Subject: A working brass alidade for the desk

Dear design office,

We supply working instruments to museum and map shops. Their customers keep asking for a brass surveyor's alidade for the desk: a small telescope that tilts above a compass and turns over a graduated circle. It has to work as well as look good. We expect to sell 1,000 a year.

The buyer sights a tower from the study window and reads its direction to 2 degrees, anywhere round the full circle. Elevation is read to 1 degree, over at least 15 degrees up and down. The telescope should magnify at least 5 times, show things the right way up with a mark to aim by, and focus from 5 m to the horizon. It must stay where it is pointed when the hand lets go. Once locked, it must hold its elevation against a 1 N nudge at the eyepiece.

It stands on its own, indoors. The user must be able to level it on a desk that slopes by up to 4 degrees, and to see that it is level. It must not fall over on a 10 degree slope, however the telescope is set. People will grab it, so a sideways push of 30 N at the middle of the telescope, with the bottom held, must not bend anything.

It ships in our standard carton, 220 x 140 x 200 mm high inside, and may weigh 1.7 kg at most. The compass must come through the post unharmed. The brass should stay bright for five years without polishing.

We can pay 180 euros apiece, and no more than 5,000 euros for tooling. How it is made, and by whom, is up to you.

Kind regards,
Purchasing, desk instruments

**Design reasoning**

## What the desk and the carton ask

Three cases size most of the instrument:

- **Tilt.** With its tube drawn out, the telescope is heavy at the eye end by an estimated 0.14 N m. A 1 N nudge there, 161.5 mm from the pivot, adds 0.16 N m. The lock must hold 0.30 N m.
- **Push.** 30 N acts on the line of sight, 149 mm above the desk.
- **Tipping.** A small, tall instrument needs a wide, heavy foot, but carton and mass limit both.

## An upright view that fits the carton

| Choice | Option | Verdict |
|---|---|---|
| Image | Objective and eye lens only | Upside down |
| | Concave eye lens | Upright, but no image plane for cross lines |
| | **Erecting pair between them** | Upright, with cross lines, but long |
| Length | Fixed tube | 243 mm in use; the carton takes 220 |
| | Rack and pinion | Closes up, but adds cut teeth and a pinion bearing |
| | **Sliding draw tube** | Closes to 194 mm |
| Stand | Column in the middle | Takes the place of the compass needle |
| | Fork | Second upright, second pivot bored in line |
| | **Single A-frame astride the compass** | One casting, one pivot |
| Lock | Pinch at the pivot | About 0.4 N m from 250 N: little margin |
| | **Pinch a slotted arc at 43 mm radius** | About 4 N m |

Stock lenses of 100 and 25 mm focal length, with an erecting pair of 20 and 30 mm, give 100/25 x 30/20 = 6 power. The 8 mm field stop gives 8/(100 x 1.5) = 0.053 rad, or 3 degrees.

The draw tube slides 65 mm. Infinity comes at about 49 mm from closed, and 5 m needs 100²/4,900 = 2 mm more. A felt ring grips the tube with three pads, so it needs no focus lock.

## Aim that stays put

The barrel lies 27 mm above the pivot, which leaves about 1 mm between its 33 mm band and the frame's round head. A disc spring under the pivot screw presses the band's lug against a plastic washer with 135 N. The faces rub at mean radii of 4.6 and 3.1 mm, so the drag is 0.2 x 135 x 7.7 = 208 N mm, or 0.21 N m. The screw's shoulder sets the spring, so assembly doesn't depend on feel.

The arc swings with the telescope. A thumb nut pinches it against a spacer: two faces x 0.2 x 250 N x 43 mm = 4.3 N m. The slot's ends meet the spacer at 20.5 degrees each way, just past the ends of the 20 degree scale.

## Turning, levelling and tipping

The compass box turns on a 10 mm spigot and a PTFE ring. The ring drags with about 0.1 x 24 N x 27 mm = 65 N mm, while the feet slip at about 0.2 x 14.7 N x 52 mm = 153 N mm. Brass on brass, at 0.25, would drag with 160 N mm and turn the whole instrument. A wave washer pulls the box down with 16 N; the base and its feet weigh 7 N, so they don't sag when someone lifts the telescope.

Three feet can't rock. They stand at 52 mm radius, so that their 20 mm wheels reach 3.5 mm past the 117 mm base for the fingers. Each gives 8 mm of height with about 6 mm of thread still engaged. Over the 90 mm between feet that levels 5 degrees.

A 130 mm base would steady it further, but adds 25 cm³, or 0.21 kg. That makes 1.7 kg, right at the limit. The base stays at 117 mm and is hollowed by 4 mm underneath, which saves 0.18 kg.

## A needle that survives the post

The needle hangs by a sapphire cup on a hardened point. A small lever on the box wall presses the tail of a springy strip, whose eye lifts the needle 0.7 mm off the point and holds it against the glass. The strip bends to take up the rest of the lever's travel. The screws round the needle are brass. The steel point stands on the needle's axis, so it favours no heading.

## Casting, tube and bar at 1,000 a year

Cost settles the processes. Die-casting tools for four castings would exceed the 5,000 euros; sand patterns suit it. Milling the frame from solid would start from a block of 87 x 102 x 29 mm, or 2.2 kg of brass.

| Pieces | Material | Process | What it asks |
|---|---|---|---|
| Base, compass box, frame, band | Brass CC754S | Sand cast, machined | Draft, stock on seats and fits |
| Barrel, draw tube, level tube | Brass C260 | Drawn tube, turned | Stock diameters, 0.5 mm pitch in 1 mm walls |
| Objective cell, retainer, sleeve, collar, eyecup, level caps, feet, spacer, thumb nut, scale ring, special screws | Brass C360 | Turned; scale ring also notched and engraved | Thread reliefs, chamfers |
| Lock knob, needle cap | Brass C260 | Turned, staked | Ductile metal |
| Arc, dial, pointer, lifter, lock cam, dip weight | Brass C260 | Laser cut; some engraved or bent | Even thickness, bend radii |
| Eyepiece cell | Aluminium 6061-T6 | Turned, black anodised | Low weight at the eye end |
| Needle; pivot pin; split ring | Spring steel; 420 stainless; phosphor bronze | Cut; ground; coiled | Hard point, springy ring |
| Thrust washer; felt liner | PTFE; felt | Cut from sheet | Flat shapes |

Lenses, cross-line reticle, jewel, cover glass, vial, springs, plain washers and standard screws are bought from stock.

## Heat first, glass last

1. Fit the feet to the base. Build the compass in its box, with the scale ring set to the dial's north line before the needle goes in, and hold the box to the base from below.
2. Stand the frame on the box's flange and fix it with four side screws. Fit clamp screw, pointer and spacer.
3. Solder band, barrel and level tube, and the collar to the draw tube. Then lacquer, and fit felt and lenses.
4. Fit the arc and pivot screw, and hang the telescope on the frame.
5. Bed the vial last, with the cross lines on a level mark, so that bubble and line of sight agree.

## Checked against the brief

| Target | Verdict |
|---|---|
| Carton 220 x 140 x 200 mm | Met: 194 long, 121 wide over base and feet, 180 high, closed and level |
| 1.7 kg | Met: 1.49 kg |
| 5 power, upright, aiming mark | Met: 6 power, cross lines |
| 5 m to horizon | Met: 14 mm of stroke to spare |
| Full circle, read to 2 degrees | Met on the circle: no stops, lines every 2 degrees, counted from one long line as there are no numerals; setting it to north by the needle is to be tested |
| 15 degrees each way, read to 1 | Met: 20.5 degrees, lines every degree |
| Stays where pointed | To be tested: 0.21 against an estimated 0.14 N m |
| Lock against 1 N | Met: about 4 against 0.30 N m |
| Level on 4 degrees, and show it | Met: 5 degrees, with a bubble read on two headings 90 degrees apart, the arc at zero |
| Stands on 10 degrees | To be tested: estimated to tip at 14.7 |
| 30 N push | To be tested, see below |
| Compass survives the post | To be tested, once the carton's padding is worked out |
| Bright for five years | To be tested: lacquered |
| 180 euros, 5,000 tooling | Not costed; served by sand casting, laser cutting, stock tube and stock lenses, but pieces, patterns and assembly must be quoted before release |

Under the 30 N push, the legs just above their feet see 30 x 109/(2 x 8 x 4.5²/6) = 61 MPa in bending. The splayed legs also twist, and sand-cast brass yields near 80 MPa, so the margin is thin. Before release the twist must be added to that sum, and the pivot screw worked out too: the push can bend its 3.1 mm neck with 30 x 27 = 810 N mm. Whichever yields must be made thicker. Above about 6 N the box also rocks against its wave washer, until the spigot has taken up the 0.05 mm of play in its bore.

Trade-offs I accept, except the first, which stays open:

- With the telescope level, as little as 1.6 N at the height of the barrel can lift a foot. A plain felt ring would press with 10 N and drag with an estimated 2.5 to 4 N, so that one hand could pull 1.49 kg of brass over, perhaps off the desk. The ring therefore touches the tube only with three pads, a fifth of its length, which press with about 2 N. They drag with 0.5 to 0.8 N, which still holds the drawn tube's pull of about 0.4 N at full tilt; the tube's rubbing in its sleeve adds up to 0.25 x 2.4 = 0.6 N. That makes 1.4 N at most with the telescope level, against 14.7 x (26 - 10)/149 = 1.6 N to lift a foot with the weight 10 mm toward the eye. That is a thin margin, so both drag and hold must be measured on the first pieces. Drawing the tube uphill at full tilt adds its 0.4 N, which makes 1.8 N; what lifts a foot in that position has still to be worked out. Until then, focusing takes two hands, and the buyer has yet to be asked whether that will do.
- The needle rides 3.5 mm above its dial, and the barrel hides part of it from straight above. Read against the dial from 45 degrees to the side, it would be up to 7.7 degrees out (3.5 mm at 26 mm radius) against the 2 asked. So the scale stands on a ring round the needle's tips, level with its top, at the cost of one more part. A tip that hangs 0.5 mm high or low still misreads by about 1 degree from there.
- The simple lenses leave some colour and a soft edge to the view.
- Only 0.95 mm of box wall remains between the lifter's window and the lever's stop hole, and about 0.7 mm behind that hole's point.

design.py (build123d, millimetres) builds the pieces and their assembly, and ends with product, the parts list, where each made piece names the folder of its shop programs. Its other words: bodies: what moves as one, the first standing still; joins: how the copies of a body hold; joints: a tree, each at 0 in the pose drawn; after: joints that move first; holds_by: the pair that keeps a setting, or hand, or load; stops: copies that meet at the end of a range; followers: pushed along until they touch; order: each copy with the way it comes from, and how far; show: about six seconds of the product at work; comes_out: pulls right out; bends: pressed aside as the other moves; yearly: how many are made in a year; spec: the ratings, loads, sizes and flows of such a product; turn: leaves its place by turning. Part 1 of 2:

FILE: design.py
"""Brass alidade: a draw-tube telescope that tilts on an A-frame over a turning compass."""
import math

from build123d import *

EDGE = 0.3  # broken edges
DRAFT = 1.5  # sand castings
PLAY = 0.05  # running fits, off the shaft
SOLDER_GAP = 0.1
FINE = 0.5  # pitch of the telescope's threads
COARSE = {2: 0.4, 2.5: 0.45, 3: 0.5, 4: 0.7, 6: 1}  # ISO metric pitches
CUT_DEEP = 0.2  # V-cut graduations
MARK_W, MARK_DEEP = 0.2, 0.3  # laser-engraved graduations

# Base and feet
BASE_D, BASE_T, BASE_Z = 117, 10, 17
DEGREE_R, DEGREE_TICKS, DEGREE_STEP, RING_R = 36.2, (3.2, 5), 2, 47.5
ZERO_ANGLE, ZERO_L = 90, 10  # the long line that the circle is counted from
RECESS_D, RECESS_DEEP, SPIGOT_D = 63, 2, 10  # seat of the compass box
HOLLOW_D, HOLLOW_DEEP, HUB_D = 86, 4, 20  # underside
FOOT_R, FOOT_ANGLES, FOOT_M, FOOT_L = 52, (60, 180, 300), 6, 31.5
FOOT_SINK_D, FOOT_SINK = 10, 0.5
PEG_D, PEG_L, WHEEL_D, WHEEL_T = 5.5, 10.5, 20, 2.5
PEG_CROWN = 1  # domed, so that the foot turns on one spot
FOOT_HUB_D, FOOT_RELIEF_D, FOOT_RELIEF = 8, 4.6, 2  # the hub stops the thread below the side screws
THRUST_D, THRUST_BORE, THRUST_T = 62.4, 46, 0.5  # PTFE, so that the box turns before the feet slip
CENTRE_M, CENTRE_L, CENTRE_TAP, CENTRE_DRILL = 4, 6, 6, 7.2

HEADS = {3: (5.6, 1.8, 0.8), 4: (8, 2.4, 1.2)}  # ISO 1580
SUNK_HEAD = (4.7, 1.5, 0.6)  # ISO 2009 M2.5
CENTRE_WASHER, PIVOT_WASHER, PIVOT_SHIM = (16, 4.3, 1.2), (12, 6.4, 1), (12, 6.05, 0.5)
LOCK_NUT_AF, LOCK_NUT_T = 7, 3.2  # ISO 4032 M4
# Spring washers: outside, bore, thickness, fitted and free height, newtons as fitted
CENTRE_WAVE, WAVES = (16, 10.2, 0.2, 0.8, 1.23, 16), 3  # stock size for a 10 shaft
PIVOT_DISC = (12.5, 6.2, 0.35, 0.5, 0.8, 135)  # DIN 2093 C; its force changes by a tenth over 0.1 either way
CAM_DISC = (6, 3.2, 0.3, 0.36, 0.45, 65)  # two, rim to rim

# Compass; heights are above the top of the base
DECK_Z = BASE_Z + BASE_T
BOX_D, BOX_BORE, BOX_H, FLOOR_H = 65, 59, 14.5, 1
FLANGE_D, FLANGE_GAP, FLANGE_RIM, FLANGE_H = 71, 0.3, 1.5, 3
LAND_D = 67  # top of the flange, on which the frame stands
INDEX_L = 0.8  # mark on the flange that reads the degree circle
GLASS_D, GLASS_T, LEDGE_D, LEDGE_H = 60.9, 2, 61.2, 10.7
WIRE_D, WIRE_W, WIRE_T, WIRE_ARC = 61.9, 2, 0.8, 340  # split ring of flat wire
WIRE_GROOVE_D, WIRE_GROOVE_H, WIRE_BEVEL = 62.6, 12.4, 30  # the groove's bevelled roof wedges the ring down on the glass
DIAL_D, DIAL_T = 58.6, 0.8
COMPASS_BORE, COMPASS_TICKS, COMPASS_STEP = 53.6, (1, 1.5), 2  # scale ring: the needle's tips can shift 0.5 toward it when lifted
COMPASS_EDGE = 0.5  # clears the ends of the screws in the box wall
DIAL_H, DIAL_RINGS, DIAL_POINTS = 3, (22.5, 18), (5, 16.5)
DIAL_STEP_D, DIAL_HOLE, EAR_WINDOW = 56, 3.6, (4.8, 2.8)  # the dial's rim lies on a step of the floor
STUD_D, STUD_L, STUD_TIGHT, PIN_STEP_D, PIN_STEP_H = 2, 2.4, 0.02, 3, 3  # the pivot pin is pressed home on its shoulder
PIN_D, PIN_H, PIN_POINT, PIN_TIP_R = 1.2, 8.3, 3, 0.05  # the slender point lets the needle rock
NEEDLE_L, NEEDLE_W, NEEDLE_TIP, NEEDLE_T, NEEDLE_H, NEEDLE_ANGLE = 52, 4, 0.4, 0.5, 7.3, -18
NORTH_R, NORTH_D = 10, 0.8  # a hole marks the north arm
RIDER_R, RIDER_W, RIDER_T, RIDER_LEG = 13, 1, 0.15, 2.4  # dip weight: it rides on the south arm
CAP_D, CAP_H = 5.5, 2.2
CAP_NECK, CAP_BORE, CAP_PEEN_D, CAP_PEEN = 3, 1.8, 3.8, 0.4
JEWEL_D, JEWEL_T, JEWEL_CUP, JEWEL_SEAT_D = 2.5, 1.3, 0.7, 2.55  # sapphire vee jewel
LIFTER_W, LIFTER_T, LIFTER_H, LIFTER_BEND_R, EYE_D, EYE_BORE = 2.4, 0.5, 5.3, 0.5, 7, 2.2
TAIL_R, TAIL_L, TAIL_ANGLE = 35.2, 2.8, 25
TAIL_WINDOW, TAIL_WINDOW_H = (3.6, 2.8, 0.8), 4.7  # width, height, corner; its flat top leaves a wall under the cam's stop
FULCRUM_R, EAR_D, EAR_GAP = 20, 2.4, 3.5  # the lifter rocks on two ears, which stand on the floor
CAM_ANGLE, CAM_H, CAM_T, CAM_EYE_D, CAM_NECK = -14, 8.5, 1.5, 6, 3
CAM_LOBE, CAM_LOBE_D, CAM_BEAK = (8, 0.8), 7, [(9.5, 3.9), (13.5, 1.5), (11, 0)]
KNOB_AT, KNOB_D, KNOB_NECK, KNOB_H = (7, 0.8), 4.5, 3.2, 4.5
KNOB_SHANK, KNOB_HOLE, KNOB_PEEN_D, KNOB_PEEN = 2.4, 2.5, 3.2, 0.4  # staked behind the cam
KNOB_PIN, KNOB_PIN_L, CAM_STOP_D, CAM_STOP_DEEP = 1.5, 3.9, 3, 2.2  # the knob's pin travels in a hole in the wall
CAM_HEAD_D, CAM_HEAD_T, DRIVER_SLOT = 4.4, 1.8, 1
CAM_BORE, CAM_M, CAM_THREAD, CAM_RELIEF_D, CAM_RELIEF = 3.2, 2, 3, 1.5, 0.8  # shoulder screw
CAM_SEAT_D, CAM_SEAT_DEEP = 6.5, 0.25  # spot face for the screw's shoulder and the springs

# Frame; outlines are (x, z, corner radius) from the pivot, right half
PIVOT_Z, TILT = 122, 2
FRAME_T, FRAME_HEAD_D = 4.5, 20
SEAT_T, PIVOT_SEAT_D, CLAMP_SEAT_D = 6.5, 14, 8  # machined bosses
SIDE_Y, SIDE_H, SIDE_SEAT_X, SIDE_SEAT_D = 10, 8.5, 35, 6
PAD_T, PAD_H, PAD_W, PAD_FILLET, SOLE_STOCK = 5, 10, 29, 2, 1.5
SOLE_Z, SIDE_Z = DECK_Z + FLANGE_H - PIVOT_Z, DECK_Z + SIDE_H - PIVOT_Z
FRAME_OUTLINE = [(3.5, 0), (43.5, -75, 25), (43.5, SOLE_Z, 6), (35.5, SOLE_Z), (35.5, -74, 15), (27, -58, 13)]
FRAME_WINDOW = [(0, -8.5, 6.5), (19.5, -49.5, 2), (9, -49.5, 3), (0, -34.5, 4.5)]
SIDE_GRIP, SIDE_HEAD_D, SIDE_HEAD_L = 18, 6.5, 7.5
SIDE_COLLAR_D, SIDE_COLLAR_L, SIDE_WAIST_D = 5.5, 1.5, 3.6
SIDE_M, SIDE_L, SIDE_THREAD = 3, 7.2, 5.5

# Arc, pivot and clamp
ARC_T, ARC_R, ARC_HEAD_R, ARC_NECK, ARC_CORNER = 3, 56, 10, (11, -10), 0.8
HORN_ROOT, HORN_TIP, HORN_ANGLE, HORN_R = (45.5, 34), (48, 63), 60, 40  # points are (radius, angle from below)
WINDOW_TOP, WINDOW_FOOT = (6, -13.5), (35, 23)
SLOT_R, SLOT_W, SWING = 43, 6, 20
SCALE_TICKS = (6, 7.2, 8.5)  # with no numerals in the way, the lines run out to the rim and meet the pointer
ARC_SCREWS, ARC_M, ARC_SCREW_L, ARC_SINK_D = [(-3, -8.3), (3, -8.3)], 2.5, 8, 5
PIVOT_HEAD_D, PIVOT_HEAD_T, PIVOT_SLOT_W, PIVOT_SLOT_DEEP = 10, 3.5, 1.5, 1.2
PIVOT_D, PIVOT_M, PIVOT_THREAD, PIVOT_RELIEF_D, PIVOT_RELIEF = 6, 4, 9, 3.1, 1.4
PIVOT_SOCKET, DISC_SEAT_D = 2.5, 12.7  # the shoulder bottoms in the frame; the disc spring lies in the lug
CLAMP_M, CLAMP_L, NUT_D, NUT_T = 3, 25, 12, 3
SPACER_D, NOSE_D, NOSE_L = 9, 5.2, 2.6
POINTER_W, POINTER_T, POINTER_DROP, POINTER_ANGLE, POINTER_L, POINTER_BEND_R = 2.6, 1.5, 23.5, 150, 12.3, 1.2
POINTER_EYE_D, POINTER_POINT = 7, 1.15  # it is turned on its eye to set the zero

# Telescope; places along it are from the middle of the band
AXIS_H, BAND_D, BAND_W, SADDLE_W = 27, 33, 16, 5
LUG_T, LUG_DROP, LUG_SEAT, BAND_FILLET = 6, 12, 10.4, 3.5
BARREL_D, BARREL_L, BARREL_X = 30, 178, -85.5
BARREL_BORE, BARREL_M, BARREL_THREAD, NIPPLE_L, RELIEF_D, RELIEF = 28, 28.5, 7, 6, 27.6, 1.5
CELL_D, CELL_L, SLEEVE_D, SLEEVE_FLANGE = 32, 5, 33, 3
LENS_D, LENS_F, LENS_T, LENS_FRONT_R, LENS_BACK_R = 25, 100, 6.6, 54.3, 175.6  # stock achromat
APERTURE, LENS_SEAT_D, LENS_SEAT_L, LENS_SEAT_DEEP = 23.5, 25.1, 3, 9
RETAINER_M, RETAINER_THREAD, RETAINER_L, NOTCH_W, NOTCH_DEEP = 26, 5.2, 3, 1.5, 0.8
GUIDE_D, GUIDE_L, GUIDE_BORE = 26.5, 25, 21.1  # 0.1 over the drawn tube
FELT_SEAT_D, FELT_L, FELT_W, FELT_T = 24.5, 5, 4, 2
FELT_WEB, FELT_PAD = 1.25, 4.4  # soft wool felt, SAE F-10: its three pads press with 2 N, a fifth of a plain ring's 10
DRAW_D, DRAW_IN = 21, 7
DRAW_BORE, DRAW_THREAD, DRAW_OUT = 19, 5, 58
COLLAR_D, COLLAR_L, COLLAR_WALL, COLLAR_NOSE = 27.7, 6, 1.5, 11.5
CUP_D, CUP_RIM, CUP_FLARE_D, CUP_NECK_D, CUP_NECK, CUP_L = 26.5, 2, 25.3, 22.6, 1, 8
CUP_FLOOR, CUP_SEAT_D, CUP_SEAT_L, CUP_THREAD, PUPIL_D = 1, 20.1, 2.3, 3.4, 10
# The draw tube holds an erecting eyepiece: 6 power, a field of 3 degrees, focused on infinity when drawn 42 further
ERECTOR, RELAY, EYE_LENS = (12, 20, 1.5), (12, 30, 1.5), (20, 25, 1.6)  # stock plano-convex lenses: diameter, focal length, edge
GLASS_INDEX, MOUNT_D, MOUNT_BORE, MOUNT_SEAT_D, MOUNT_SEAT = 1.517, 14, 11, 12.1, 2.5  # mounts of the two small lenses
RETICLE_D, RETICLE_T, HAIR_W = 16, 1.5, 0.1  # stock cross-line reticle
EYEPIECE_D, EYEPIECE_BORE, EYEPIECE_FLANGE_D, EYEPIECE_FLANGE = 18.8, 16.1, 20, 0.8
RETICLE_AT, RELAY_AT, FIELD_STOP_D, FIELD_STOP_T = 28.3, 56.5, 8, 1.5  # the reticle lies in the focus of both its neighbours
LEVEL_H, LEVEL_D, LEVEL_L, LEVEL_WINDOW, LEVEL_CAP_D, LEVEL_CAP_T = 24, 13, 53, (20, 7), 13.4, 1
LEVEL_BORE, LEVEL_THREAD, PLUG_M, PLUG_L, PLUG_RELIEF_D, PLUG_RELIEF = 11, 4.5, 11.5, 3.5, 10.7, 1
VIAL_D, VIAL_L, VIAL_MARKS = 10, 40, 8  # with room to set it true to the line of sight


def sag(radius, d):
    """Height of a spherical face over a circle of diameter d."""
    return radius - math.sqrt(radius ** 2 - d ** 2 / 4)


def lens_height(lens, over):
    """Thickness of a plano-convex lens on the circle of that diameter."""
    d, focal, edge = lens
    return edge + sag(focal * (GLASS_INDEX - 1), d) - sag(focal * (GLASS_INDEX - 1), over)


BOX_UNDER, SPIGOT_END = THRUST_T - RECESS_DEEP, -BASE_T - CENTRE_WAVE[3]
LUG_BACK = -SEAT_T / 2 - PIVOT_WASHER[2]
LUG_FRONT = LUG_BACK - LUG_T
ARC_FRONT = LUG_FRONT - ARC_T
SUNK_ROOT = (ARC_M - ARC_SINK_D) / 2
HEAD_Y = ARC_FRONT + PIVOT_HEAD_T
DISC_SEAT_Y = HEAD_Y + PIVOT_SHIM[2] + PIVOT_DISC[3]
SHOULDER_L = PIVOT_SOCKET - SEAT_T / 2 - HEAD_Y
SPACER_L = -LUG_FRONT - SEAT_T / 2 - POINTER_T
CUP_X = BARREL_X - SLEEVE_FLANGE - DRAW_IN - CUP_L
EYEPIECE_X = CUP_X + CUP_FLOOR + lens_height(EYE_LENS, EYEPIECE_BORE)
DRAW_X = EYEPIECE_X + EYEPIECE_FLANGE
COLLAR_X = BARREL_X + GUIDE_L + DRAW_OUT
DRAW_L = COLLAR_X + COLLAR_L - DRAW_X
COLLAR_END = COLLAR_L + COLLAR_WALL + COLLAR_NOSE
JEWEL_H = FLOOR_H + PIN_H - NEEDLE_H - JEWEL_CUP
FULCRUM_DROP = LIFTER_H - FLOOR_H - EAR_D / 2
CAM_SHOULDER = 2 * CAM_DISC[3] + CAM_T
INDEX = Pos(0, FLANGE_D / 2, FLANGE_RIM) * Rot(0, 0, 90) * Rot(0, math.degrees(math.atan2(FLANGE_H - FLANGE_RIM, (FLANGE_D - LAND_D) / 2)), 0)
CAM_WALL = Rot(0, 0, CAM_ANGLE) * Pos(0, -BOX_D / 2, CAM_H) * Rot(90, 0, 0)
CAM_STOP_AT = (KNOB_AT[0], KNOB_AT[1] - (CAM_STOP_D - KNOB_PIN) / 2)
UP = (Align.CENTER, Align.CENTER, Align.MIN)
DOWN = (Align.CENTER, Align.CENTER, Align.MAX)


def polar(radius, angle):
    """A point at an angle from straight down."""
    return radius * math.sin(math.radians(angle)), -radius * math.cos(math.radians(angle))


def cone(d):
    """Depth of a 118 degree drill point."""
    return d / 2 / math.tan(math.radians(59))


def corner(sketch, x, y):
    return sketch.vertices().sort_by_distance((x, y, 0))[0]


def turned(*corners):
    """A half section of (diameter, z) or (diameter, z, chamfer), revolved about z."""
    with BuildSketch() as half:
        Polygon(*[(d / 2, z) for d, z, *_ in corners], align=None)
        for d, z, size in (c for c in corners if len(c) == 3):
            chamfer(corner(half, d / 2, z), size)
    with BuildPart() as body:
        revolve(Plane.XZ * half.sketch, Axis.Z)
    return body.part


def mirrored(half):
    """A symmetric outline from its right half of (x, y) or (x, y, corner radius)."""
    corners = half + [(-x, *rest) for x, *rest in reversed(half) if x]
    with BuildSketch() as outline:
        Polygon(*[c[:2] for c in reversed(corners)], align=None)
        for x, y, radius in (c for c in corners if len(c) == 3):
            fillet(corner(outline, x, y), radius)
    return outline.sketch


def ring(d, bore, height):
    return turned((bore, 0), (d, 0), (d, height), (bore, height))


def drilled(d, depth):
    """A blind hole down from z = 0, ending in the drill's point."""
    return turned((0, 0), (0, -depth - cone(d)), (d, -depth), (d, 0))


def v_cut(start, length):
    """A graduation along x, cut down from z = 0."""
    with BuildPart() as cut:
        with BuildSketch(Plane.YZ.offset(start)):
            Polygon((0, -CUT_DEEP), (2 * CUT_DEEP, CUT_DEEP), (-2 * CUT_DEEP, CUT_DEEP), align=None)
        extrude(amount=length)
    return cut.part


def make_base_hollow(stock=0):
    """The room under the base, which stays as cast."""
    slope = 2 * math.tan(math.radians(4 * DRAFT))
    with BuildPart() as hollow:
        add(turned((HUB_D - slope * stock, -stock), (HOLLOW_D + slope * stock, -stock),
                   (HOLLOW_D - slope * HOLLOW_DEEP, HOLLOW_DEEP), (HUB_D + slope * HOLLOW_DEEP, HOLLOW_DEEP)))
        fillet(hollow.edges().filter_by(GeomType.CIRCLE).group_by(Axis.Z)[-1], 3)
    return hollow.part


def make_base_blank():
    """The base before it is drilled and engraved."""
    with BuildPart() as base:
        add(turned((SPIGOT_D, 0), (BASE_D, 0, 0.5), (BASE_D, BASE_T, 0.5), (RECESS_D, BASE_T),
                   (RECESS_D, BASE_T - RECESS_DEEP), (SPIGOT_D, BASE_T - RECESS_DEEP, 0.5)))
        add(make_base_hollow(), mode=Mode.SUBTRACT)
    return base.part


def make_base():
    ticks = [Rot(0, 0, a) * v_cut(DEGREE_R, ZERO_L if a == ZERO_ANGLE else DEGREE_TICKS[a % 10 == 0]) for a in range(0, 360, DEGREE_STEP)]
    with BuildPart() as base:
        add(make_base_blank())
        with Locations((0, 0, BASE_T)):
            add(ticks, mode=Mode.SUBTRACT)
            add(turned((2 * RING_R, -CUT_DEEP), (2 * (RING_R + CUT_DEEP), 0), (2 * (RING_R - CUT_DEEP), 0)), mode=Mode.SUBTRACT)
            with PolarLocations(FOOT_R, len(FOOT_ANGLES), FOOT_ANGLES[0]):
                CounterBoreHole(FOOT_M / 2, FOOT_SINK_D / 2, FOOT_SINK)
    return base.part


def make_levelling_screw():
    """The wheel's rim is knurled."""
    top = PEG_L + WHEEL_T
    with BuildPart() as screw:
        add(turned((0, PEG_CROWN), (PEG_D, PEG_CROWN), (PEG_D, PEG_L), (WHEEL_D, PEG_L, EDGE), (WHEEL_D, top, EDGE), (FOOT_HUB_D, top),
                   (FOOT_HUB_D, BASE_Z), (FOOT_RELIEF_D, BASE_Z), (FOOT_RELIEF_D, BASE_Z + FOOT_RELIEF), (FOOT_M, BASE_Z + FOOT_RELIEF),
                   (FOOT_M, FOOT_L, 0.7), (0, FOOT_L)))
        with BuildSketch(Plane.XZ):
            with BuildLine():
                dome = TangentArc((0, 0), (PEG_D / 2, PEG_CROWN), tangent=(1, 0))
                Polyline(dome @ 1, (0, PEG_CROWN), dome @ 0)
            make_face()
        revolve(axis=Axis.Z)
    return screw.part


def make_thrust_washer():
    return ring(THRUST_D, THRUST_BORE, THRUST_T)


def groove_roof(d):
    """Height of the ring groove's bevel at that diameter."""
    return LEDGE_H + GLASS_T + WIRE_T + (WIRE_D - d) / 2 * math.tan(math.radians(WIRE_BEVEL))


def make_box_blank():
    """The compass box before it is drilled."""
    spigot, floor_d = SPIGOT_D - PLAY, RECESS_D - 1
    return turned((0, SPIGOT_END), (spigot, SPIGOT_END, EDGE), (spigot, BOX_UNDER), (floor_d, BOX_UNDER, EDGE), (floor_d, FLANGE_GAP),
                  (FLANGE_D, FLANGE_GAP), (FLANGE_D, FLANGE_RIM), (LAND_D, FLANGE_H), (BOX_D, FLANGE_H), (BOX_D, BOX_H, 0.4), (LEDGE_D, BOX_H),
                  (LEDGE_D, groove_roof(LEDGE_D)), (WIRE_GROOVE_D, groove_roof(WIRE_GROOVE_D)), (WIRE_GROOVE_D, WIRE_GROOVE_H),
                  (LEDGE_D, WIRE_GROOVE_H), (LEDGE_D, LEDGE_H), (BOX_BORE, LEDGE_H), (BOX_BORE, DIAL_H), (DIAL_STEP_D, DIAL_H),
                  (DIAL_STEP_D, FLOOR_H), (0, FLOOR_H))


def make_compass_box():
    with BuildPart() as box:
        add(make_box_blank())
        Hole(STUD_D / 2)
        with Locations(Pos(0, 0, SPIGOT_END) * Rot(180, 0, 0)):
            add(drilled(CENTRE_M - COARSE[CENTRE_M], CENTRE_DRILL), mode=Mode.SUBTRACT)
            Hole(CENTRE_M / 2, CENTRE_TAP)
        with Locations(*[Pos(0, y, SIDE_H) * Rot(0, 90, 0) for y in (-SIDE_Y, SIDE_Y)]):
            Hole(SIDE_M / 2)
        with BuildSketch(Plane.XZ.offset(BOX_D / 2)):
            with Locations((0, TAIL_WINDOW_H)):
                RectangleRounded(*TAIL_WINDOW)
        extrude(amount=BOX_BORE - BOX_D, mode=Mode.SUBTRACT)
        with Locations(CAM_WALL):
            CounterBoreHole(CAM_M / 2, CAM_SEAT_D / 2, CAM_SEAT_DEEP, BOX_D - BOX_BORE)
            with Locations(CAM_STOP_AT):
                add(drilled(CAM_STOP_D, CAM_STOP_DEEP), mode=Mode.SUBTRACT)
        with Locations(INDEX):
            add(v_cut(-INDEX_L, INDEX_L + 0.5), mode=Mode.SUBTRACT)  # index for the degree circle
    return box.part


def dial_lines():
    """(angle, inner radius, outer radius) of the eight compass points; north runs out to the outer circle."""
    return [(0, DIAL_POINTS[0], DIAL_RINGS[0])] + [(a, *DIAL_POINTS) for a in range(45, 360, 45)]

def make_dial_blank():
    with BuildSketch() as blank:
        Circle(DIAL_D / 2)
        Circle(DIAL_HOLE / 2, mode=Mode.SUBTRACT)
        with Locations((0, -FULCRUM_R)):
            Rectangle(*EAR_WINDOW, mode=Mode.SUBTRACT)
    return blank.sketch


def make_dial():
    lines = [Rot(0, 0, a) * Pos((r0 + r1) / 2, 0) * Box(r1 - r0, MARK_W, MARK_DEEP, align=UP) for a, r0, r1 in dial_lines()]
    with BuildPart() as dial:
        extrude(make_dial_blank(), DIAL_T)
        with Locations((0, 0, DIAL_T - MARK_DEEP)):
            add(lines + [ring(2 * r + MARK_W, 2 * r - MARK_W, MARK_DEEP) for r in DIAL_RINGS], mode=Mode.SUBTRACT)
    return dial.part


def make_scale_ring():
    """Stands on the dial, astride the lifter, with its scale level with the needle's top; north's line runs right across."""
    bore, height = COMPASS_BORE / 2, NEEDLE_H + NEEDLE_T - DIAL_H - DIAL_T
    notch = TAIL_WINDOW_H + TAIL_WINDOW[1] / 2 - DIAL_H - DIAL_T
    ends = [(a, bore - MARK_W, bore + COMPASS_TICKS[a % 10 == 0] if a else DIAL_D / 2) for a in range(0, 360, COMPASS_STEP)]
    lines = [Rot(0, 0, a) * Pos((r0 + r1) / 2, 0) * Box(r1 - r0, MARK_W, MARK_DEEP, align=UP) for a, r0, r1 in ends]
    with BuildPart() as scale:
        add(turned((COMPASS_BORE, 0), (DIAL_D, 0), (DIAL_D, height, COMPASS_EDGE), (COMPASS_BORE, height)))
        with Locations((0, 0, height - MARK_DEEP)):
            add(lines, mode=Mode.SUBTRACT)
        with Locations((0, -DIAL_D / 2, 0)):
            Box(TAIL_WINDOW[0], DIAL_D / 2, notch, align=UP, mode=Mode.SUBTRACT)
    return scale.part

def make_pivot_pin():
    shank, ball = STUD_D + STUD_TIGHT, PIN_H - PIN_TIP_R
    with BuildPart() as pin:
        add(turned((0, -STUD_L), (shank, -STUD_L, 0.2), (shank, 0), (PIN_STEP_D, 0), (PIN_STEP_D, PIN_STEP_H), (PIN_D, PIN_STEP_H),
                   (PIN_D, PIN_H - PIN_POINT), (2 * PIN_TIP_R, ball), (0, ball)))
        with Locations((0, 0, ball)):
            Sphere(PIN_TIP_R, arc_size1=0, align=UP)
    return pin.part


def bent(thickness, radius, before, angle, after):
    """Side view of a strip that runs along x on y = 0, then bends down from x = 0."""
    turn = Pos(0, -radius) * Rot(0, 0, -angle) * Pos(0, radius)
    with BuildSketch() as side:
        with BuildLine():
            a, b, c, d = [(turn * Pos(x, y)).position for x, y in ((0, 0), (after, 0), (after, thickness), (0, thickness))]
            Polyline((0, thickness), (-before, thickness), (-before, 0), (0, 0))
            RadiusArc((0, 0), a, radius)
            Polyline(a, b, c, d)
            RadiusArc((0, thickness), d, radius + thickness)
        make_face()
    return side.sketch


def make_lifter():
    """Lies along x, from its eye to its tail. Half-hard strip: the cam bends it 0.9 further than the needle can rise, which clamps with 0.5 N."""
    root, ear = EAR_GAP / 2 - LIFTER_BEND_R, FULCRUM_DROP - LIFTER_BEND_R
    with BuildPart() as lifter:
        with BuildSketch(Plane.XZ):
            with Locations((TAIL_R, 0)):
                add(bent(LIFTER_T, LIFTER_BEND_R, TAIL_R, TAIL_ANGLE, TAIL_L))
        extrude(amount=LIFTER_W / 2, both=True)
        Cylinder(EYE_D / 2, LIFTER_T, align=UP)
        Hole(EYE_BORE / 2)
        with BuildSketch(Plane.YZ.offset(FULCRUM_R)):
            with Locations((root, 0)):
                add(bent(LIFTER_T, LIFTER_BEND_R, root, 90, ear + EAR_D / 2))
            mirror(about=Plane.YZ)
        extrude(amount=EAR_D / 2, both=True)
        with BuildSketch(Plane.XZ):
            with Locations((FULCRUM_R, -FULCRUM_DROP)):
                Rectangle(2 * EAR_D, EAR_D, align=(Align.CENTER, Align.MAX))
                Circle(EAR_D / 2, mode=Mode.SUBTRACT)
        extrude(amount=EAR_GAP, both=True, mode=Mode.SUBTRACT)
    return lifter.part


def make_needle():
    """North lies along +x."""
    half = [(NEEDLE_L / 2, NEEDLE_TIP / 2), (0, NEEDLE_W / 2), (-NEEDLE_L / 2, NEEDLE_TIP / 2)]
    with BuildPart() as needle:
        with BuildSketch():
            Polygon(*half, *[(x, -y) for x, y in reversed(half)], align=None)
            Circle(CAP_D / 2)
            Circle(CAP_NECK / 2 + 0.05, mode=Mode.SUBTRACT)
            with Locations((NORTH_R, 0)):
                Circle(NORTH_D / 2, mode=Mode.SUBTRACT)
        extrude(amount=NEEDLE_T)
    return needle.part


def make_needle_cap(peen_d=CAP_PEEN_D, peen=CAP_PEEN):
    """As staked under the needle, whose underside is z = 0."""
    top = NEEDLE_T + CAP_H
    under = [(peen_d, 0), (CAP_NECK, 0)] if peen_d > CAP_NECK else []
    return turned((CAP_BORE, -peen), (peen_d, -peen), *under, (CAP_NECK, NEEDLE_T), (CAP_D, NEEDLE_T), (CAP_D, top, 0.5),
                  (JEWEL_SEAT_D, top), (JEWEL_SEAT_D, JEWEL_H), (CAP_BORE, JEWEL_H))


def make_jewel():
    return turned((CAP_BORE, 0), (JEWEL_D, 0), (JEWEL_D, JEWEL_T), (0, JEWEL_T), (0, JEWEL_CUP))


def make_dip_weight():
    """A clip over the needle's edge, slid along it until the needle hangs level, then fixed with shellac."""
    with BuildPart() as rider:
        with BuildSketch(Plane.XZ):
            with Locations((RIDER_LEG, 0)):
                add(bent(RIDER_T, NEEDLE_T / 2, RIDER_LEG, 180, RIDER_LEG))
        extrude(amount=RIDER_W / 2, both=True)
    return rider.part


def make_split_ring():
    with BuildPart() as wire:
        with BuildSketch(Plane.XZ):
            with Locations(((WIRE_D - WIRE_W) / 2, 0)):
                Rectangle(WIRE_W, WIRE_T)
        revolve(axis=Axis.Z, revolution_arc=WIRE_ARC)
    return wire.part


def make_cam_blank():
    with BuildSketch() as blank:
        Circle(CAM_EYE_D / 2)
        Rectangle(CAM_LOBE[0], CAM_NECK, align=(Align.MIN, Align.CENTER))
        with Locations(CAM_LOBE):
            Circle(CAM_LOBE_D / 2)
        Polygon(*reversed(CAM_BEAK), align=None)
        fillet(blank.vertices().filter_by_position(Axis.X, 1, CAM_LOBE[0] - 1), 1)
        fillet(corner(blank, *CAM_BEAK[1]), 0.4)
    return blank.sketch


def make_lock_cam():
    with BuildPart() as cam:
        extrude(make_cam_blank(), CAM_T, dir=(0, 0, 1))
        Hole(CAM_BORE / 2)
        with Locations(KNOB_AT):
            Hole(KNOB_HOLE / 2)
    return cam.part


def make_lock_knob(peen_d=KNOB_PEEN_D, peen=KNOB_PEEN):
    """As staked in the cam, whose face is z = 0."""
    behind = [(peen_d, -CAM_T), (KNOB_SHANK, -CAM_T)] if peen_d > KNOB_SHANK else []
    with BuildPart() as knob:
        add(turned((0, -KNOB_PIN_L), (KNOB_PIN, -KNOB_PIN_L), (KNOB_PIN, -CAM_T - peen), (peen_d, -CAM_T - peen), *behind,
                   (KNOB_SHANK, 0), (KNOB_NECK, 0), (KNOB_NECK, 1), (0, 1)))
        with Locations((0, 0, KNOB_H - KNOB_D / 2)):
            Sphere(KNOB_D / 2)
    return knob.part


def shoulder_screw(head_d, head_t, bore, shoulder, m, length, relief_d, relief):
    """The turned blank, with the underside of its head at z = 0; head and shoulder have lead-ins."""
    tip = -shoulder - length
    return turned((0, tip), (m, tip, m / 10), (m, -shoulder - relief), (relief_d, -shoulder - relief), (relief_d, -shoulder),
                  (bore - PLAY, -shoulder, bore / 40), (bore - PLAY, 0), (head_d, 0, head_d / 40), (head_d, head_t, EDGE), (0, head_t))


def make_cam_screw():
    """It is tightened on its shoulder, whose length sets the springs."""
    with BuildPart() as screw:
        add(shoulder_screw(CAM_HEAD_D, CAM_HEAD_T, CAM_BORE, CAM_SHOULDER, CAM_M, CAM_THREAD, CAM_RELIEF_D, CAM_RELIEF))
        with Locations((0, 0, CAM_HEAD_T)):
            Box(CAM_HEAD_D + 1, DRIVER_SLOT, DRIVER_SLOT, align=DOWN, mode=Mode.SUBTRACT)
    return screw.part


def make_frame_casting(stock=0):
    """The A-frame in the xz plane, parted at y = 0, with machining stock on its seats."""
    inner, outer = BOX_D / 2, BOX_D / 2 + PAD_T
    with BuildSketch() as outline:
        add(mirrored(FRAME_OUTLINE))
        Circle(FRAME_HEAD_D / 2)
        fillet(outline.vertices().filter_by_position(Axis.Y, -FRAME_HEAD_D / 2, -1), 3)
        add(mirrored(FRAME_WINDOW), mode=Mode.SUBTRACT)
    with BuildPart() as pads:
        with BuildSketch(Plane.XZ):
            with Locations((inner - PAD_T, SOLE_Z - SOLE_STOCK)):
                Rectangle(2 * PAD_T + PAD_FILLET + 1, PAD_H + SOLE_STOCK, align=Align.MIN)
            mirror(about=Plane.YZ)
        extrude(amount=PAD_W / 2, both=True, taper=DRAFT)
        with BuildSketch(Plane.XY.offset(SIDE_Z)) as plan:
            Circle(outer)
            Rectangle(2 * (outer + PAD_FILLET + 0.2), FRAME_T - 0.3)
            fillet([v for v in plan.vertices() if abs(v.X) < outer and abs(v.Y) > 1], PAD_FILLET)
        extrude(amount=PAD_H, both=True, mode=Mode.INTERSECT)
    with BuildPart() as frame:
        extrude(Plane.XZ * outline.sketch, FRAME_T / 2, both=True, taper=DRAFT)
        add(pads.part)
        with BuildSketch(Plane.XZ):
            Circle(PIVOT_SEAT_D / 2)
            with Locations((0, -SLOT_R)):
                Circle(CLAMP_SEAT_D / 2)
        extrude(amount=SEAT_T / 2 + stock, both=True, taper=DRAFT)
    return frame.part


def make_frame():
    with BuildPart() as frame:
        add(make_frame_casting())
        split(bisect_by=Plane.XY.offset(SOLE_Z))
        with Locations((0, 0, SIDE_Z)):
            Cylinder(BOX_D / 2 + PLAY, 2 * PAD_H, mode=Mode.SUBTRACT)
        with Locations(*[Pos(side * SIDE_SEAT_X, y, SIDE_Z) * Rot(0, side * 90, 0) for side in (1, -1) for y in (-SIDE_Y, SIDE_Y)]):
            Cylinder(SIDE_SEAT_D / 2, PAD_T, align=UP, mode=Mode.SUBTRACT)
            Hole(SIDE_M / 2 + 0.1, 2 * PAD_T)
        with Locations(Pos(0, -SEAT_T / 2, 0) * Rot(90, 0, 0)):
            CounterBoreHole(PIVOT_M / 2 + 0.1, PIVOT_D / 2, PIVOT_SOCKET)
            with Locations((0, -SLOT_R)):
                Hole(CLAMP_M / 2 + 0.1)
    return frame.part


def make_side_screw():
    neck = SIDE_GRIP - SIDE_HEAD_L
    with BuildPart() as screw:
        add(turned((0, -SIDE_L), (SIDE_M, -SIDE_L, 0.4), (SIDE_M, 0), (SIDE_COLLAR_D, 0), (SIDE_COLLAR_D, neck),
                   (SIDE_HEAD_D, neck, EDGE), (SIDE_HEAD_D, SIDE_GRIP, 0.5), (0, SIDE_GRIP)))
        with BuildSketch(Plane.XZ):
            with BuildLine():
                waist = ThreePointArc((SIDE_COLLAR_D / 2, SIDE_COLLAR_L), (SIDE_WAIST_D / 2, neck / 2), (SIDE_COLLAR_D / 2, neck - SIDE_COLLAR_L))
                Line(waist @ 0, waist @ 1)
            make_face()
        revolve(axis=Axis.Z, mode=Mode.SUBTRACT)
        with Locations((0, 0, SIDE_GRIP)):
            Box(SIDE_HEAD_D + 1, DRIVER_SLOT, DRIVER_SLOT, align=DOWN, mode=Mode.SUBTRACT)  # slot in the end
    return screw.part


def make_arc_blank():
    """The arc's laser-cut outline, with the pivot at the origin."""
    top, root, tip, horn = ARC_HEAD_R, polar(*HORN_ROOT), polar(*HORN_TIP), polar(ARC_R, HORN_ANGLE)
    foot = polar(*WINDOW_FOOT)
    with BuildSketch() as blank:
        with BuildLine():
            head = CenterArc((0, 0), top, 90, -84)
            Polyline(head @ 1, ARC_NECK, root)
            RadiusArc(root, tip, -HORN_R)
            Line(tip, horn)
            RadiusArc(horn, (0, -ARC_R), ARC_R)
            mirror(about=Plane.YZ)
        make_face()
        with BuildLine():
            Polyline(foot, WINDOW_TOP, (-WINDOW_TOP[0], WINDOW_TOP[1]), (-foot[0], foot[1]))
            RadiusArc(foot, (-foot[0], foot[1]), WINDOW_FOOT[0])
        make_face(mode=Mode.SUBTRACT)
        fillet([corner(blank, s * ARC_NECK[0], ARC_NECK[1]) for s in (1, -1)], 12)
        fillet([corner(blank, s * x, y) for x, y in (root, tip, horn, foot, WINDOW_TOP) for s in (1, -1)], ARC_CORNER)
        add(arc_slot(), mode=Mode.SUBTRACT)
    return blank.sketch


def arc_slot():
    with BuildLine() as path:
        CenterArc((0, 0), SLOT_R, -90 - SWING, 2 * SWING)
    with BuildSketch() as slot:
        SlotArc(path.edge(), SLOT_W)
    return slot.sketch


def scale_lines():
    return [(a - 90, ARC_R - SCALE_TICKS[(a % 5 == 0) + (a % 10 == 0)], ARC_R + MARK_W) for a in range(-SWING, SWING + 1)]


def make_arc():
    """It is centred on the pivot screw's head, and keyed to the lug by the cones of two countersunk screws."""
    lines = [Rot(0, 0, a) * Pos((r0 + r1) / 2, 0) * Box(r1 - r0, MARK_W, MARK_DEEP, align=UP) for a, r0, r1 in scale_lines()]
    with BuildPart() as arc:
        extrude(make_arc_blank(), ARC_T, dir=(0, 0, 1))
        Hole(PIVOT_HEAD_D / 2)
        with Locations(*[(x, y, ARC_T) for x, y in ARC_SCREWS]):
            CounterSinkHole(ARC_M / 2 + 0.1, ARC_SINK_D / 2, counter_sink_angle=90)
        with Locations((0, 0, ARC_T - MARK_DEEP)):
            add(lines, mode=Mode.SUBTRACT)
    return arc.part


def make_pivot_screw():
    """The nut draws its shoulder home in the frame; the shoulder's length sets the disc spring, for a drag of 0.2 N m."""
    with BuildPart() as screw:
        add(shoulder_screw(PIVOT_HEAD_D - PLAY, PIVOT_HEAD_T, PIVOT_D, SHOULDER_L, PIVOT_M, PIVOT_THREAD, PIVOT_RELIEF_D, PIVOT_RELIEF))
        with Locations((0, 0, PIVOT_HEAD_T)):
            Box(PIVOT_SLOT_W, PIVOT_HEAD_D + 1, PIVOT_SLOT_DEEP, align=DOWN, mode=Mode.SUBTRACT)
    return screw.part


def make_clamp_spacer():
    """The thumb nut pinches the arc against its step; its nose stops the slot's ends."""
    return turned((CLAMP_M, 0), (SPACER_D, 0, EDGE), (SPACER_D, SPACER_L), (NOSE_D, SPACER_L), (NOSE_D, SPACER_L + NOSE_L, EDGE), (CLAMP_M, SPACER_L + NOSE_L))


def make_thumb_nut():
    """Its rim is knurled."""
    return turned((CLAMP_M, 0), (NUT_D, 0, EDGE), (NUT_D, NUT_T, EDGE), (CLAMP_M, NUT_T))


def make_pointer():
    """Lies along x from its eye, and bends back toward -z, so that its point stands at the arc's rim, in the plane of the scale."""
    with BuildPart() as pointer:
        with BuildSketch(Plane.XZ):
            with Locations((POINTER_DROP, 0)):
                add(bent(POINTER_T, POINTER_BEND_R, POINTER_DROP, POINTER_ANGLE, POINTER_L))
        extrude(amount=POINTER_W / 2, both=True)
        chamfer(pointer.edges().filter_by(lambda e: abs(e.length - POINTER_T) < 0.01).group_by(Axis.Z)[0], POINTER_POINT)
        Cylinder(POINTER_EYE_D / 2, POINTER_T, align=UP)
        Hole(CLAMP_M / 2 + 0.1, 2 * POINTER_T)
    return pointer.part


def make_band_outline():
    """Ring, lug and the level's saddle, seen along the telescope."""
    with BuildSketch() as outline:
        Circle(BAND_D / 2)
        Rectangle(LUG_T, AXIS_H + LUG_DROP, align=(Align.CENTER, Align.MAX))
        Rectangle(SADDLE_W, LEVEL_H, align=(Align.CENTER, Align.MIN))
        fillet([v for v in outline.vertices() if abs(v.X) < LUG_T and abs(v.Y) < BAND_D / 2], BAND_FILLET)
        with Locations((0, LEVEL_H)):
            Circle((LEVEL_D + SOLDER_GAP) / 2, mode=Mode.SUBTRACT)
    return outline.sketch


def make_band():
    """Its bore runs along z; the arc seats on the lug's +x face."""
    with BuildPart() as band:
        extrude(make_band_outline(), BAND_W / 2, both=True)
        Hole((BARREL_D + SOLDER_GAP) / 2)
        with Locations(Plane((LUG_T / 2, -AXIS_H, 0), x_dir=(0, 0, -1), z_dir=(1, 0, 0))):
            Box(2 * BAND_W, 2 * LUG_SEAT, BAND_FILLET, align=UP, mode=Mode.SUBTRACT)
            CounterBoreHole(PIVOT_D / 2, DISC_SEAT_D / 2, DISC_SEAT_Y - LUG_FRONT)
            with Locations(*ARC_SCREWS):
                Hole(ARC_M / 2)
    return band.part


def make_barrel():
    return turned((BARREL_M, 0), (BARREL_D, 0), (BARREL_D, BARREL_L), (BARREL_M, BARREL_L), (BARREL_M, BARREL_L - BARREL_THREAD),
                  (BARREL_BORE, BARREL_L - BARREL_THREAD), (BARREL_BORE, BARREL_THREAD), (BARREL_M, BARREL_THREAD))


def make_objective_cell():
    seat, thread, core = CELL_L - LENS_SEAT_DEEP, CELL_L - RETAINER_THREAD, RETAINER_M - FINE
    return turned((APERTURE, -NIPPLE_L), (BARREL_M, -NIPPLE_L, 0.4), (BARREL_M, -RELIEF), (RELIEF_D, -RELIEF), (RELIEF_D, 0), (CELL_D, 0, EDGE),
                  (CELL_D, CELL_L, 0.5), (RETAINER_M, CELL_L), (RETAINER_M, thread), (core, thread), (core, seat + LENS_SEAT_L),
                  (LENS_SEAT_D, seat + LENS_SEAT_L), (LENS_SEAT_D, seat), (APERTURE, seat))


def make_objective_lens():
    """The cemented pair as one, with its back vertex at z = 0."""
    with BuildPart() as lens:
        with BuildSketch(Plane.XZ):
            with BuildLine():
                back = TangentArc((0, 0), (LENS_D / 2, sag(LENS_BACK_R, LENS_D)), tangent=(1, 0))
                front = TangentArc((0, LENS_T), (LENS_D / 2, LENS_T - sag(LENS_FRONT_R, LENS_D)), tangent=(1, 0))
                Line(back @ 0, front @ 0)
                Line(back @ 1, front @ 1)
            make_face()
        revolve(axis=Axis.Z)
    return lens.part


def make_lens(sizes):
    """Its flat face is z = 0."""
    d, _, edge = sizes
    with BuildPart() as lens:
        with BuildSketch(Plane.XZ):
            with BuildLine():
                face = TangentArc((0, lens_height(sizes, 0)), (d / 2, edge), tangent=(1, 0))
                Polyline(face @ 0, (0, 0), (d / 2, 0), face @ 1)
            make_face()
        revolve(axis=Axis.Z)
    return lens.part


def make_reticle():
    """The cross hairs are etched in its face, z = 0."""
    with BuildPart() as reticle:
        Cylinder(RETICLE_D / 2, RETICLE_T, align=DOWN)
        with PolarLocations(0, 2, angular_range=180):
            Box(FIELD_STOP_D + 2, HAIR_W, HAIR_W, align=DOWN, mode=Mode.SUBTRACT)
    return reticle.part


def make_retainer():
    with BuildPart() as retainer:
        add(turned((APERTURE, 0), (RETAINER_M, 0, EDGE), (RETAINER_M, RETAINER_L), (APERTURE, RETAINER_L)))
        with Locations((0, 0, RETAINER_L)):
            Box(NOTCH_W, RETAINER_M + 1, NOTCH_DEEP, align=DOWN, mode=Mode.SUBTRACT)
    return retainer.part

def make_sleeve():
    """Knurled flange, barrel thread, and a guide with the seat for the felt."""
    return turned((GUIDE_BORE, -SLEEVE_FLANGE), (SLEEVE_D, -SLEEVE_FLANGE, 0.5), (SLEEVE_D, 0, EDGE), (RELIEF_D, 0), (RELIEF_D, RELIEF),
                  (BARREL_M, RELIEF), (BARREL_M, NIPPLE_L, 0.4), (GUIDE_D, NIPPLE_L), (GUIDE_D, GUIDE_L), (FELT_SEAT_D, GUIDE_L),
                  (FELT_SEAT_D, GUIDE_L - FELT_L), (GUIDE_BORE, GUIDE_L - FELT_L))


def make_felt_liner():
    """Only its three pads touch the draw tube; they are drawn at their free thickness, an eighth of which the tube squeezes."""
    outer, inner = FELT_SEAT_D / 2, FELT_SEAT_D / 2 - FELT_T
    with BuildPart() as felt:
        with BuildSketch():
            Circle(outer)
            Circle(outer - FELT_WEB, mode=Mode.SUBTRACT)
            with PolarLocations(inner, 3):
                Rectangle(2 * FELT_T - FELT_WEB, FELT_PAD)
            Circle(inner, mode=Mode.SUBTRACT)
        extrude(amount=FELT_W)
    return felt.part


def make_draw_tube():
    return turned((DRAW_BORE, 0), (DRAW_D, 0, EDGE), (DRAW_D, DRAW_L), (DRAW_BORE, DRAW_L))


def make_stop_collar():
    """It caps the draw tube, and its nose holds the erector lens."""
    wall, seat = COLLAR_L + COLLAR_WALL, COLLAR_END - MOUNT_SEAT
    return turned((DRAW_D + SOLDER_GAP, 0), (COLLAR_D, 0, EDGE), (COLLAR_D, wall, EDGE), (MOUNT_D, wall), (MOUNT_D, COLLAR_END),
                  (MOUNT_SEAT_D, COLLAR_END), (MOUNT_SEAT_D, seat), (MOUNT_BORE, seat), (MOUNT_BORE, COLLAR_L), (DRAW_D + SOLDER_GAP, COLLAR_L))

def make_eyepiece_cell():
    """Its flange lies between the eye lens and the draw tube; it holds the reticle behind the field stop, and the relay lens."""
    stop, end = RETICLE_AT + FIELD_STOP_T, RELAY_AT + MOUNT_SEAT
    return turned((EYEPIECE_BORE, 0), (EYEPIECE_FLANGE_D, 0), (EYEPIECE_FLANGE_D, EYEPIECE_FLANGE), (EYEPIECE_D, EYEPIECE_FLANGE),
                  (EYEPIECE_D, stop, 0.5), (MOUNT_D, stop), (MOUNT_D, end), (MOUNT_SEAT_D, end), (MOUNT_SEAT_D, RELAY_AT), (MOUNT_BORE, RELAY_AT),
                  (MOUNT_BORE, stop), (FIELD_STOP_D, stop), (FIELD_STOP_D, RETICLE_AT), (EYEPIECE_BORE, RETICLE_AT))


def make_eyecup():
    """Its rim is knurled; it holds the eye lens and the eyepiece cell against the end of the draw tube."""
    thread, seat, core = CUP_L - CUP_THREAD, CUP_FLOOR + CUP_SEAT_L, DRAW_D - FINE
    return turned((PUPIL_D, 0), (CUP_D, 0, 0.5), (CUP_D, CUP_RIM), (CUP_FLARE_D, CUP_RIM), (CUP_NECK_D, CUP_L - CUP_NECK), (CUP_NECK_D, CUP_L),
                  (DRAW_D, CUP_L), (DRAW_D, thread), (core, thread), (core, seat), (CUP_SEAT_D, seat), (CUP_SEAT_D, CUP_FLOOR), (PUPIL_D, CUP_FLOOR))


def make_level_tube():
    end, seat = LEVEL_L / 2, LEVEL_L / 2 - LEVEL_THREAD
    with BuildPart() as tube:
        add(turned((PLUG_M, -end), (LEVEL_D, -end), (LEVEL_D, end), (PLUG_M, end), (PLUG_M, seat), (LEVEL_BORE, seat), (LEVEL_BORE, -seat), (PLUG_M, -seat)))
        with BuildSketch(Plane.XZ):
            SlotOverall(*LEVEL_WINDOW, rotation=90)
        extrude(amount=-LEVEL_D, mode=Mode.SUBTRACT)
    return tube.part


def make_level_cap():
    """It screws in by its knurled rim, so that the vial can be reset or changed."""
    return turned((0, -PLUG_L), (PLUG_M, -PLUG_L, EDGE), (PLUG_M, -PLUG_RELIEF), (PLUG_RELIEF_D, -PLUG_RELIEF), (PLUG_RELIEF_D, 0),
                  (LEVEL_CAP_D, 0), (LEVEL_CAP_D, LEVEL_CAP_T, EDGE), (0, LEVEL_CAP_T))


def make_vial():
    with BuildPart() as vial:
        Cylinder(VIAL_D / 2, VIAL_L)
        fillet(vial.edges().filter_by(GeomType.CIRCLE), VIAL_D / 3)
        with Locations(*[(0, 0, (side * VIAL_MARKS - MARK_W) / 2) for side in (1, -1)]):
            add(ring(VIAL_D + 1, VIAL_D - MARK_W, MARK_W), mode=Mode.SUBTRACT)
    return vial.part


def make_slotted_screw(m, length):
    head_d, head_t, slot = HEADS[m]
    with BuildPart() as screw:
        add(turned((0, -length), (m, -length, m / 10), (m, 0), (head_d, 0), (head_d, head_t), (0, head_t)))
        fillet(screw.edges().sort_by(Axis.Z)[-1], head_t / 2)
        with Locations((0, 0, head_t)):
            Box(slot, head_d, head_t / 2, align=DOWN, mode=Mode.SUBTRACT)
    return screw.part


def make_arc_screw():
    """As it lies in its countersink, whose mouth is z = 0."""
    head_d, head_t, slot = SUNK_HEAD
    top = SUNK_ROOT + head_t
    with BuildPart() as screw:
        add(turned((0, top - ARC_SCREW_L), (ARC_M, top - ARC_SCREW_L, ARC_M / 10), (ARC_M, SUNK_ROOT), (head_d, (head_d - ARC_SINK_D) / 2), (head_d, top), (0, top)))
        with Locations((0, 0, top)):
            Box(slot, head_d + 1, slot, align=DOWN, mode=Mode.SUBTRACT)
    return screw.part


def make_lock_nut():
    with BuildPart() as nut:
        with BuildSketch():
            RegularPolygon(LOCK_NUT_AF / 2, 6, major_radius=False)
        extrude(amount=LOCK_NUT_T)
        add(turned((PIVOT_M, 0), (LOCK_NUT_AF + 1, 0, 0.45), (LOCK_NUT_AF + 1, LOCK_NUT_T, 0.45), (PIVOT_M, LOCK_NUT_T)), mode=Mode.INTERSECT)
    return nut.part


def make_wave_washer(outside, bore, t, fitted, _free, _newtons):
    """At the fitted height."""
    wave = (fitted - t) / 2
    rims = [Edge.make_spline([(*polar(d / 2, a), wave - wave * math.cos(math.radians(WAVES * a))) for a in range(0, 360, 10)], periodic=True)
            for d in (bore, outside)]
    with BuildPart() as washer:
        extrude(Face.make_surface_from_curves(*rims), amount=t, dir=(0, 0, 1))
    return washer.part


def make_disc_spring(outside, bore, t, fitted, _free, _newtons):
    """At the fitted height, standing on its rim."""
    return turned((outside, 0), (outside, t), (bore, fitted), (bore, fitted - t))


FLIP = Rot(180, 0, 0)
FACING = Rot(90, 0, 0)  # a piece's z toward the viewer
deck = Pos(0, 0, DECK_Z)
pivot = Pos(0, 0, PIVOT_Z)
clamp = Pos(0, 0, PIVOT_Z - SLOT_R)
tilted = pivot * Rot(0, -TILT, 0)
scope = tilted * Pos(0, LUG_BACK - LUG_T / 2, AXIS_H) * FACING * Rot(0, 90, 0)  # z along the line of sight, y up
cam_rims = deck * CAM_WALL * Pos(0, 0, CAM_DISC[3] - CAM_SEAT_DEEP)  # where the two springs meet
cam = cam_rims * Pos(0, 0, CAM_DISC[3])
needle = deck * Pos(0, 0, NEEDLE_H) * Rot(0, 0, NEEDLE_ANGLE)
feet = [Rot(0, 0, a) * Pos(FOOT_R, 0) for a in FOOT_ANGLES]
cell_x = BARREL_X + BARREL_L
lens_x = cell_x + CELL_L - LENS_SEAT_DEEP - sag(LENS_BACK_R, APERTURE)
erector_x = COLLAR_X + COLLAR_END - MOUNT_SEAT + lens_height(ERECTOR, MOUNT_BORE)

if __name__ == "__main__":
    foot, side_screw, level_cap = make_levelling_screw(), make_side_screw(), make_level_cap()
    arc_screw, cam_spring = make_arc_screw(), make_disc_spring(*CAM_DISC)
    assembly = Compound(children=[
        Pos(0, 0, BASE_Z) * make_base(),  # Base-1
        *[place * foot for place in feet],  # Levelling screw
        deck * Pos(0, 0, -RECESS_DEEP) * make_thrust_washer(),  # Thrust washer-1
        deck * make_compass_box(),  # Compass box-1
        deck * Pos(0, 0, SPIGOT_END) * make_wave_washer(*CENTRE_WAVE),  # Centre wave washer-1
        deck * Pos(0, 0, SPIGOT_END - CENTRE_WASHER[2]) * ring(*CENTRE_WASHER),  # Centre washer-1
        deck * Pos(0, 0, SPIGOT_END - CENTRE_WASHER[2]) * FLIP * make_slotted_screw(CENTRE_M, CENTRE_L),  # Centre screw-1
        deck * Pos(0, 0, DIAL_H) * make_dial(),  # Dial-1
        deck * Pos(0, 0, DIAL_H + DIAL_T) * make_scale_ring(),  # Scale ring-1
        deck * Pos(0, 0, FLOOR_H) * make_pivot_pin(),  # Pivot pin-1
        deck * Pos(0, 0, LIFTER_H) * Rot(0, 0, -90) * make_lifter(),  # Lifter-1
        needle * make_needle(),  # Needle-1
        needle * make_needle_cap(),  # Needle cap-1
        needle * Pos(0, 0, JEWEL_H) * make_jewel(),  # Jewel-1
        needle * Pos(-RIDER_R, -RIDER_LEG / 2, NEEDLE_T) * Rot(0, 0, 90) * make_dip_weight(),  # Dip weight-1
        deck * Pos(0, 0, LEDGE_H) * Cylinder(GLASS_D / 2, GLASS_T, align=UP),  # Cover glass-1
        deck * Pos(0, 0, LEDGE_H + GLASS_T + WIRE_T / 2) * Rot(0, 0, -80) * make_split_ring(),  # Split ring-1
        *[cam_rims * side * cam_spring for side in (FLIP, Location())],  # Cam spring
        cam * make_lock_cam(),  # Lock cam-1
        cam * Pos(*KNOB_AT, CAM_T) * make_lock_knob(),  # Lock knob-1
        cam * Pos(0, 0, CAM_T) * Rot(0, 0, -35) * make_cam_screw(),  # Cam screw-1
        pivot * make_frame(),  # Frame-1
        *[deck * Pos(s * SIDE_SEAT_X, y, SIDE_H) * Rot(0, s * 90, 0) * side_screw for s in (1, -1) for y in (-SIDE_Y, SIDE_Y)],  # Side screw
        clamp * Pos(0, SEAT_T / 2, 0) * Rot(-90, 0, 0) * make_slotted_screw(CLAMP_M, CLAMP_L),  # Clamp screw-1
        clamp * Pos(0, -SEAT_T / 2 - POINTER_T, 0) * Rot(-90, 0, 0) * Rot(0, 0, 90) * make_pointer(),  # Pointer-1
        clamp * Pos(0, -SEAT_T / 2 - POINTER_T, 0) * FACING * make_clamp_spacer(),  # Clamp spacer-1
        clamp * Pos(0, ARC_FRONT, 0) * FACING * make_thumb_nut(),  # Thumb nut-1
        pivot * Pos(0, -SEAT_T / 2, 0) * FACING * ring(*PIVOT_WASHER),  # Pivot washer-1
        pivot * Pos(0, DISC_SEAT_Y, 0) * FACING * make_disc_spring(*PIVOT_DISC),  # Pivot spring-1
        pivot * Pos(0, HEAD_Y + PIVOT_SHIM[2], 0) * FACING * ring(*PIVOT_SHIM),  # Pivot shim-1
        pivot * Pos(0, HEAD_Y, 0) * FACING * make_pivot_screw(),  # Pivot screw-1
        pivot * Pos(0, SEAT_T / 2, 0) * Rot(-90, 0, 0) * make_lock_nut(),  # Lock nut-1
        tilted * Pos(0, LUG_FRONT, 0) * FACING * make_arc(),  # Arc-1
        *[tilted * Pos(x, ARC_FRONT, z) * FACING * Rot(0, 0, -20 * x) * arc_screw for x, z in ARC_SCREWS],  # Arc screw
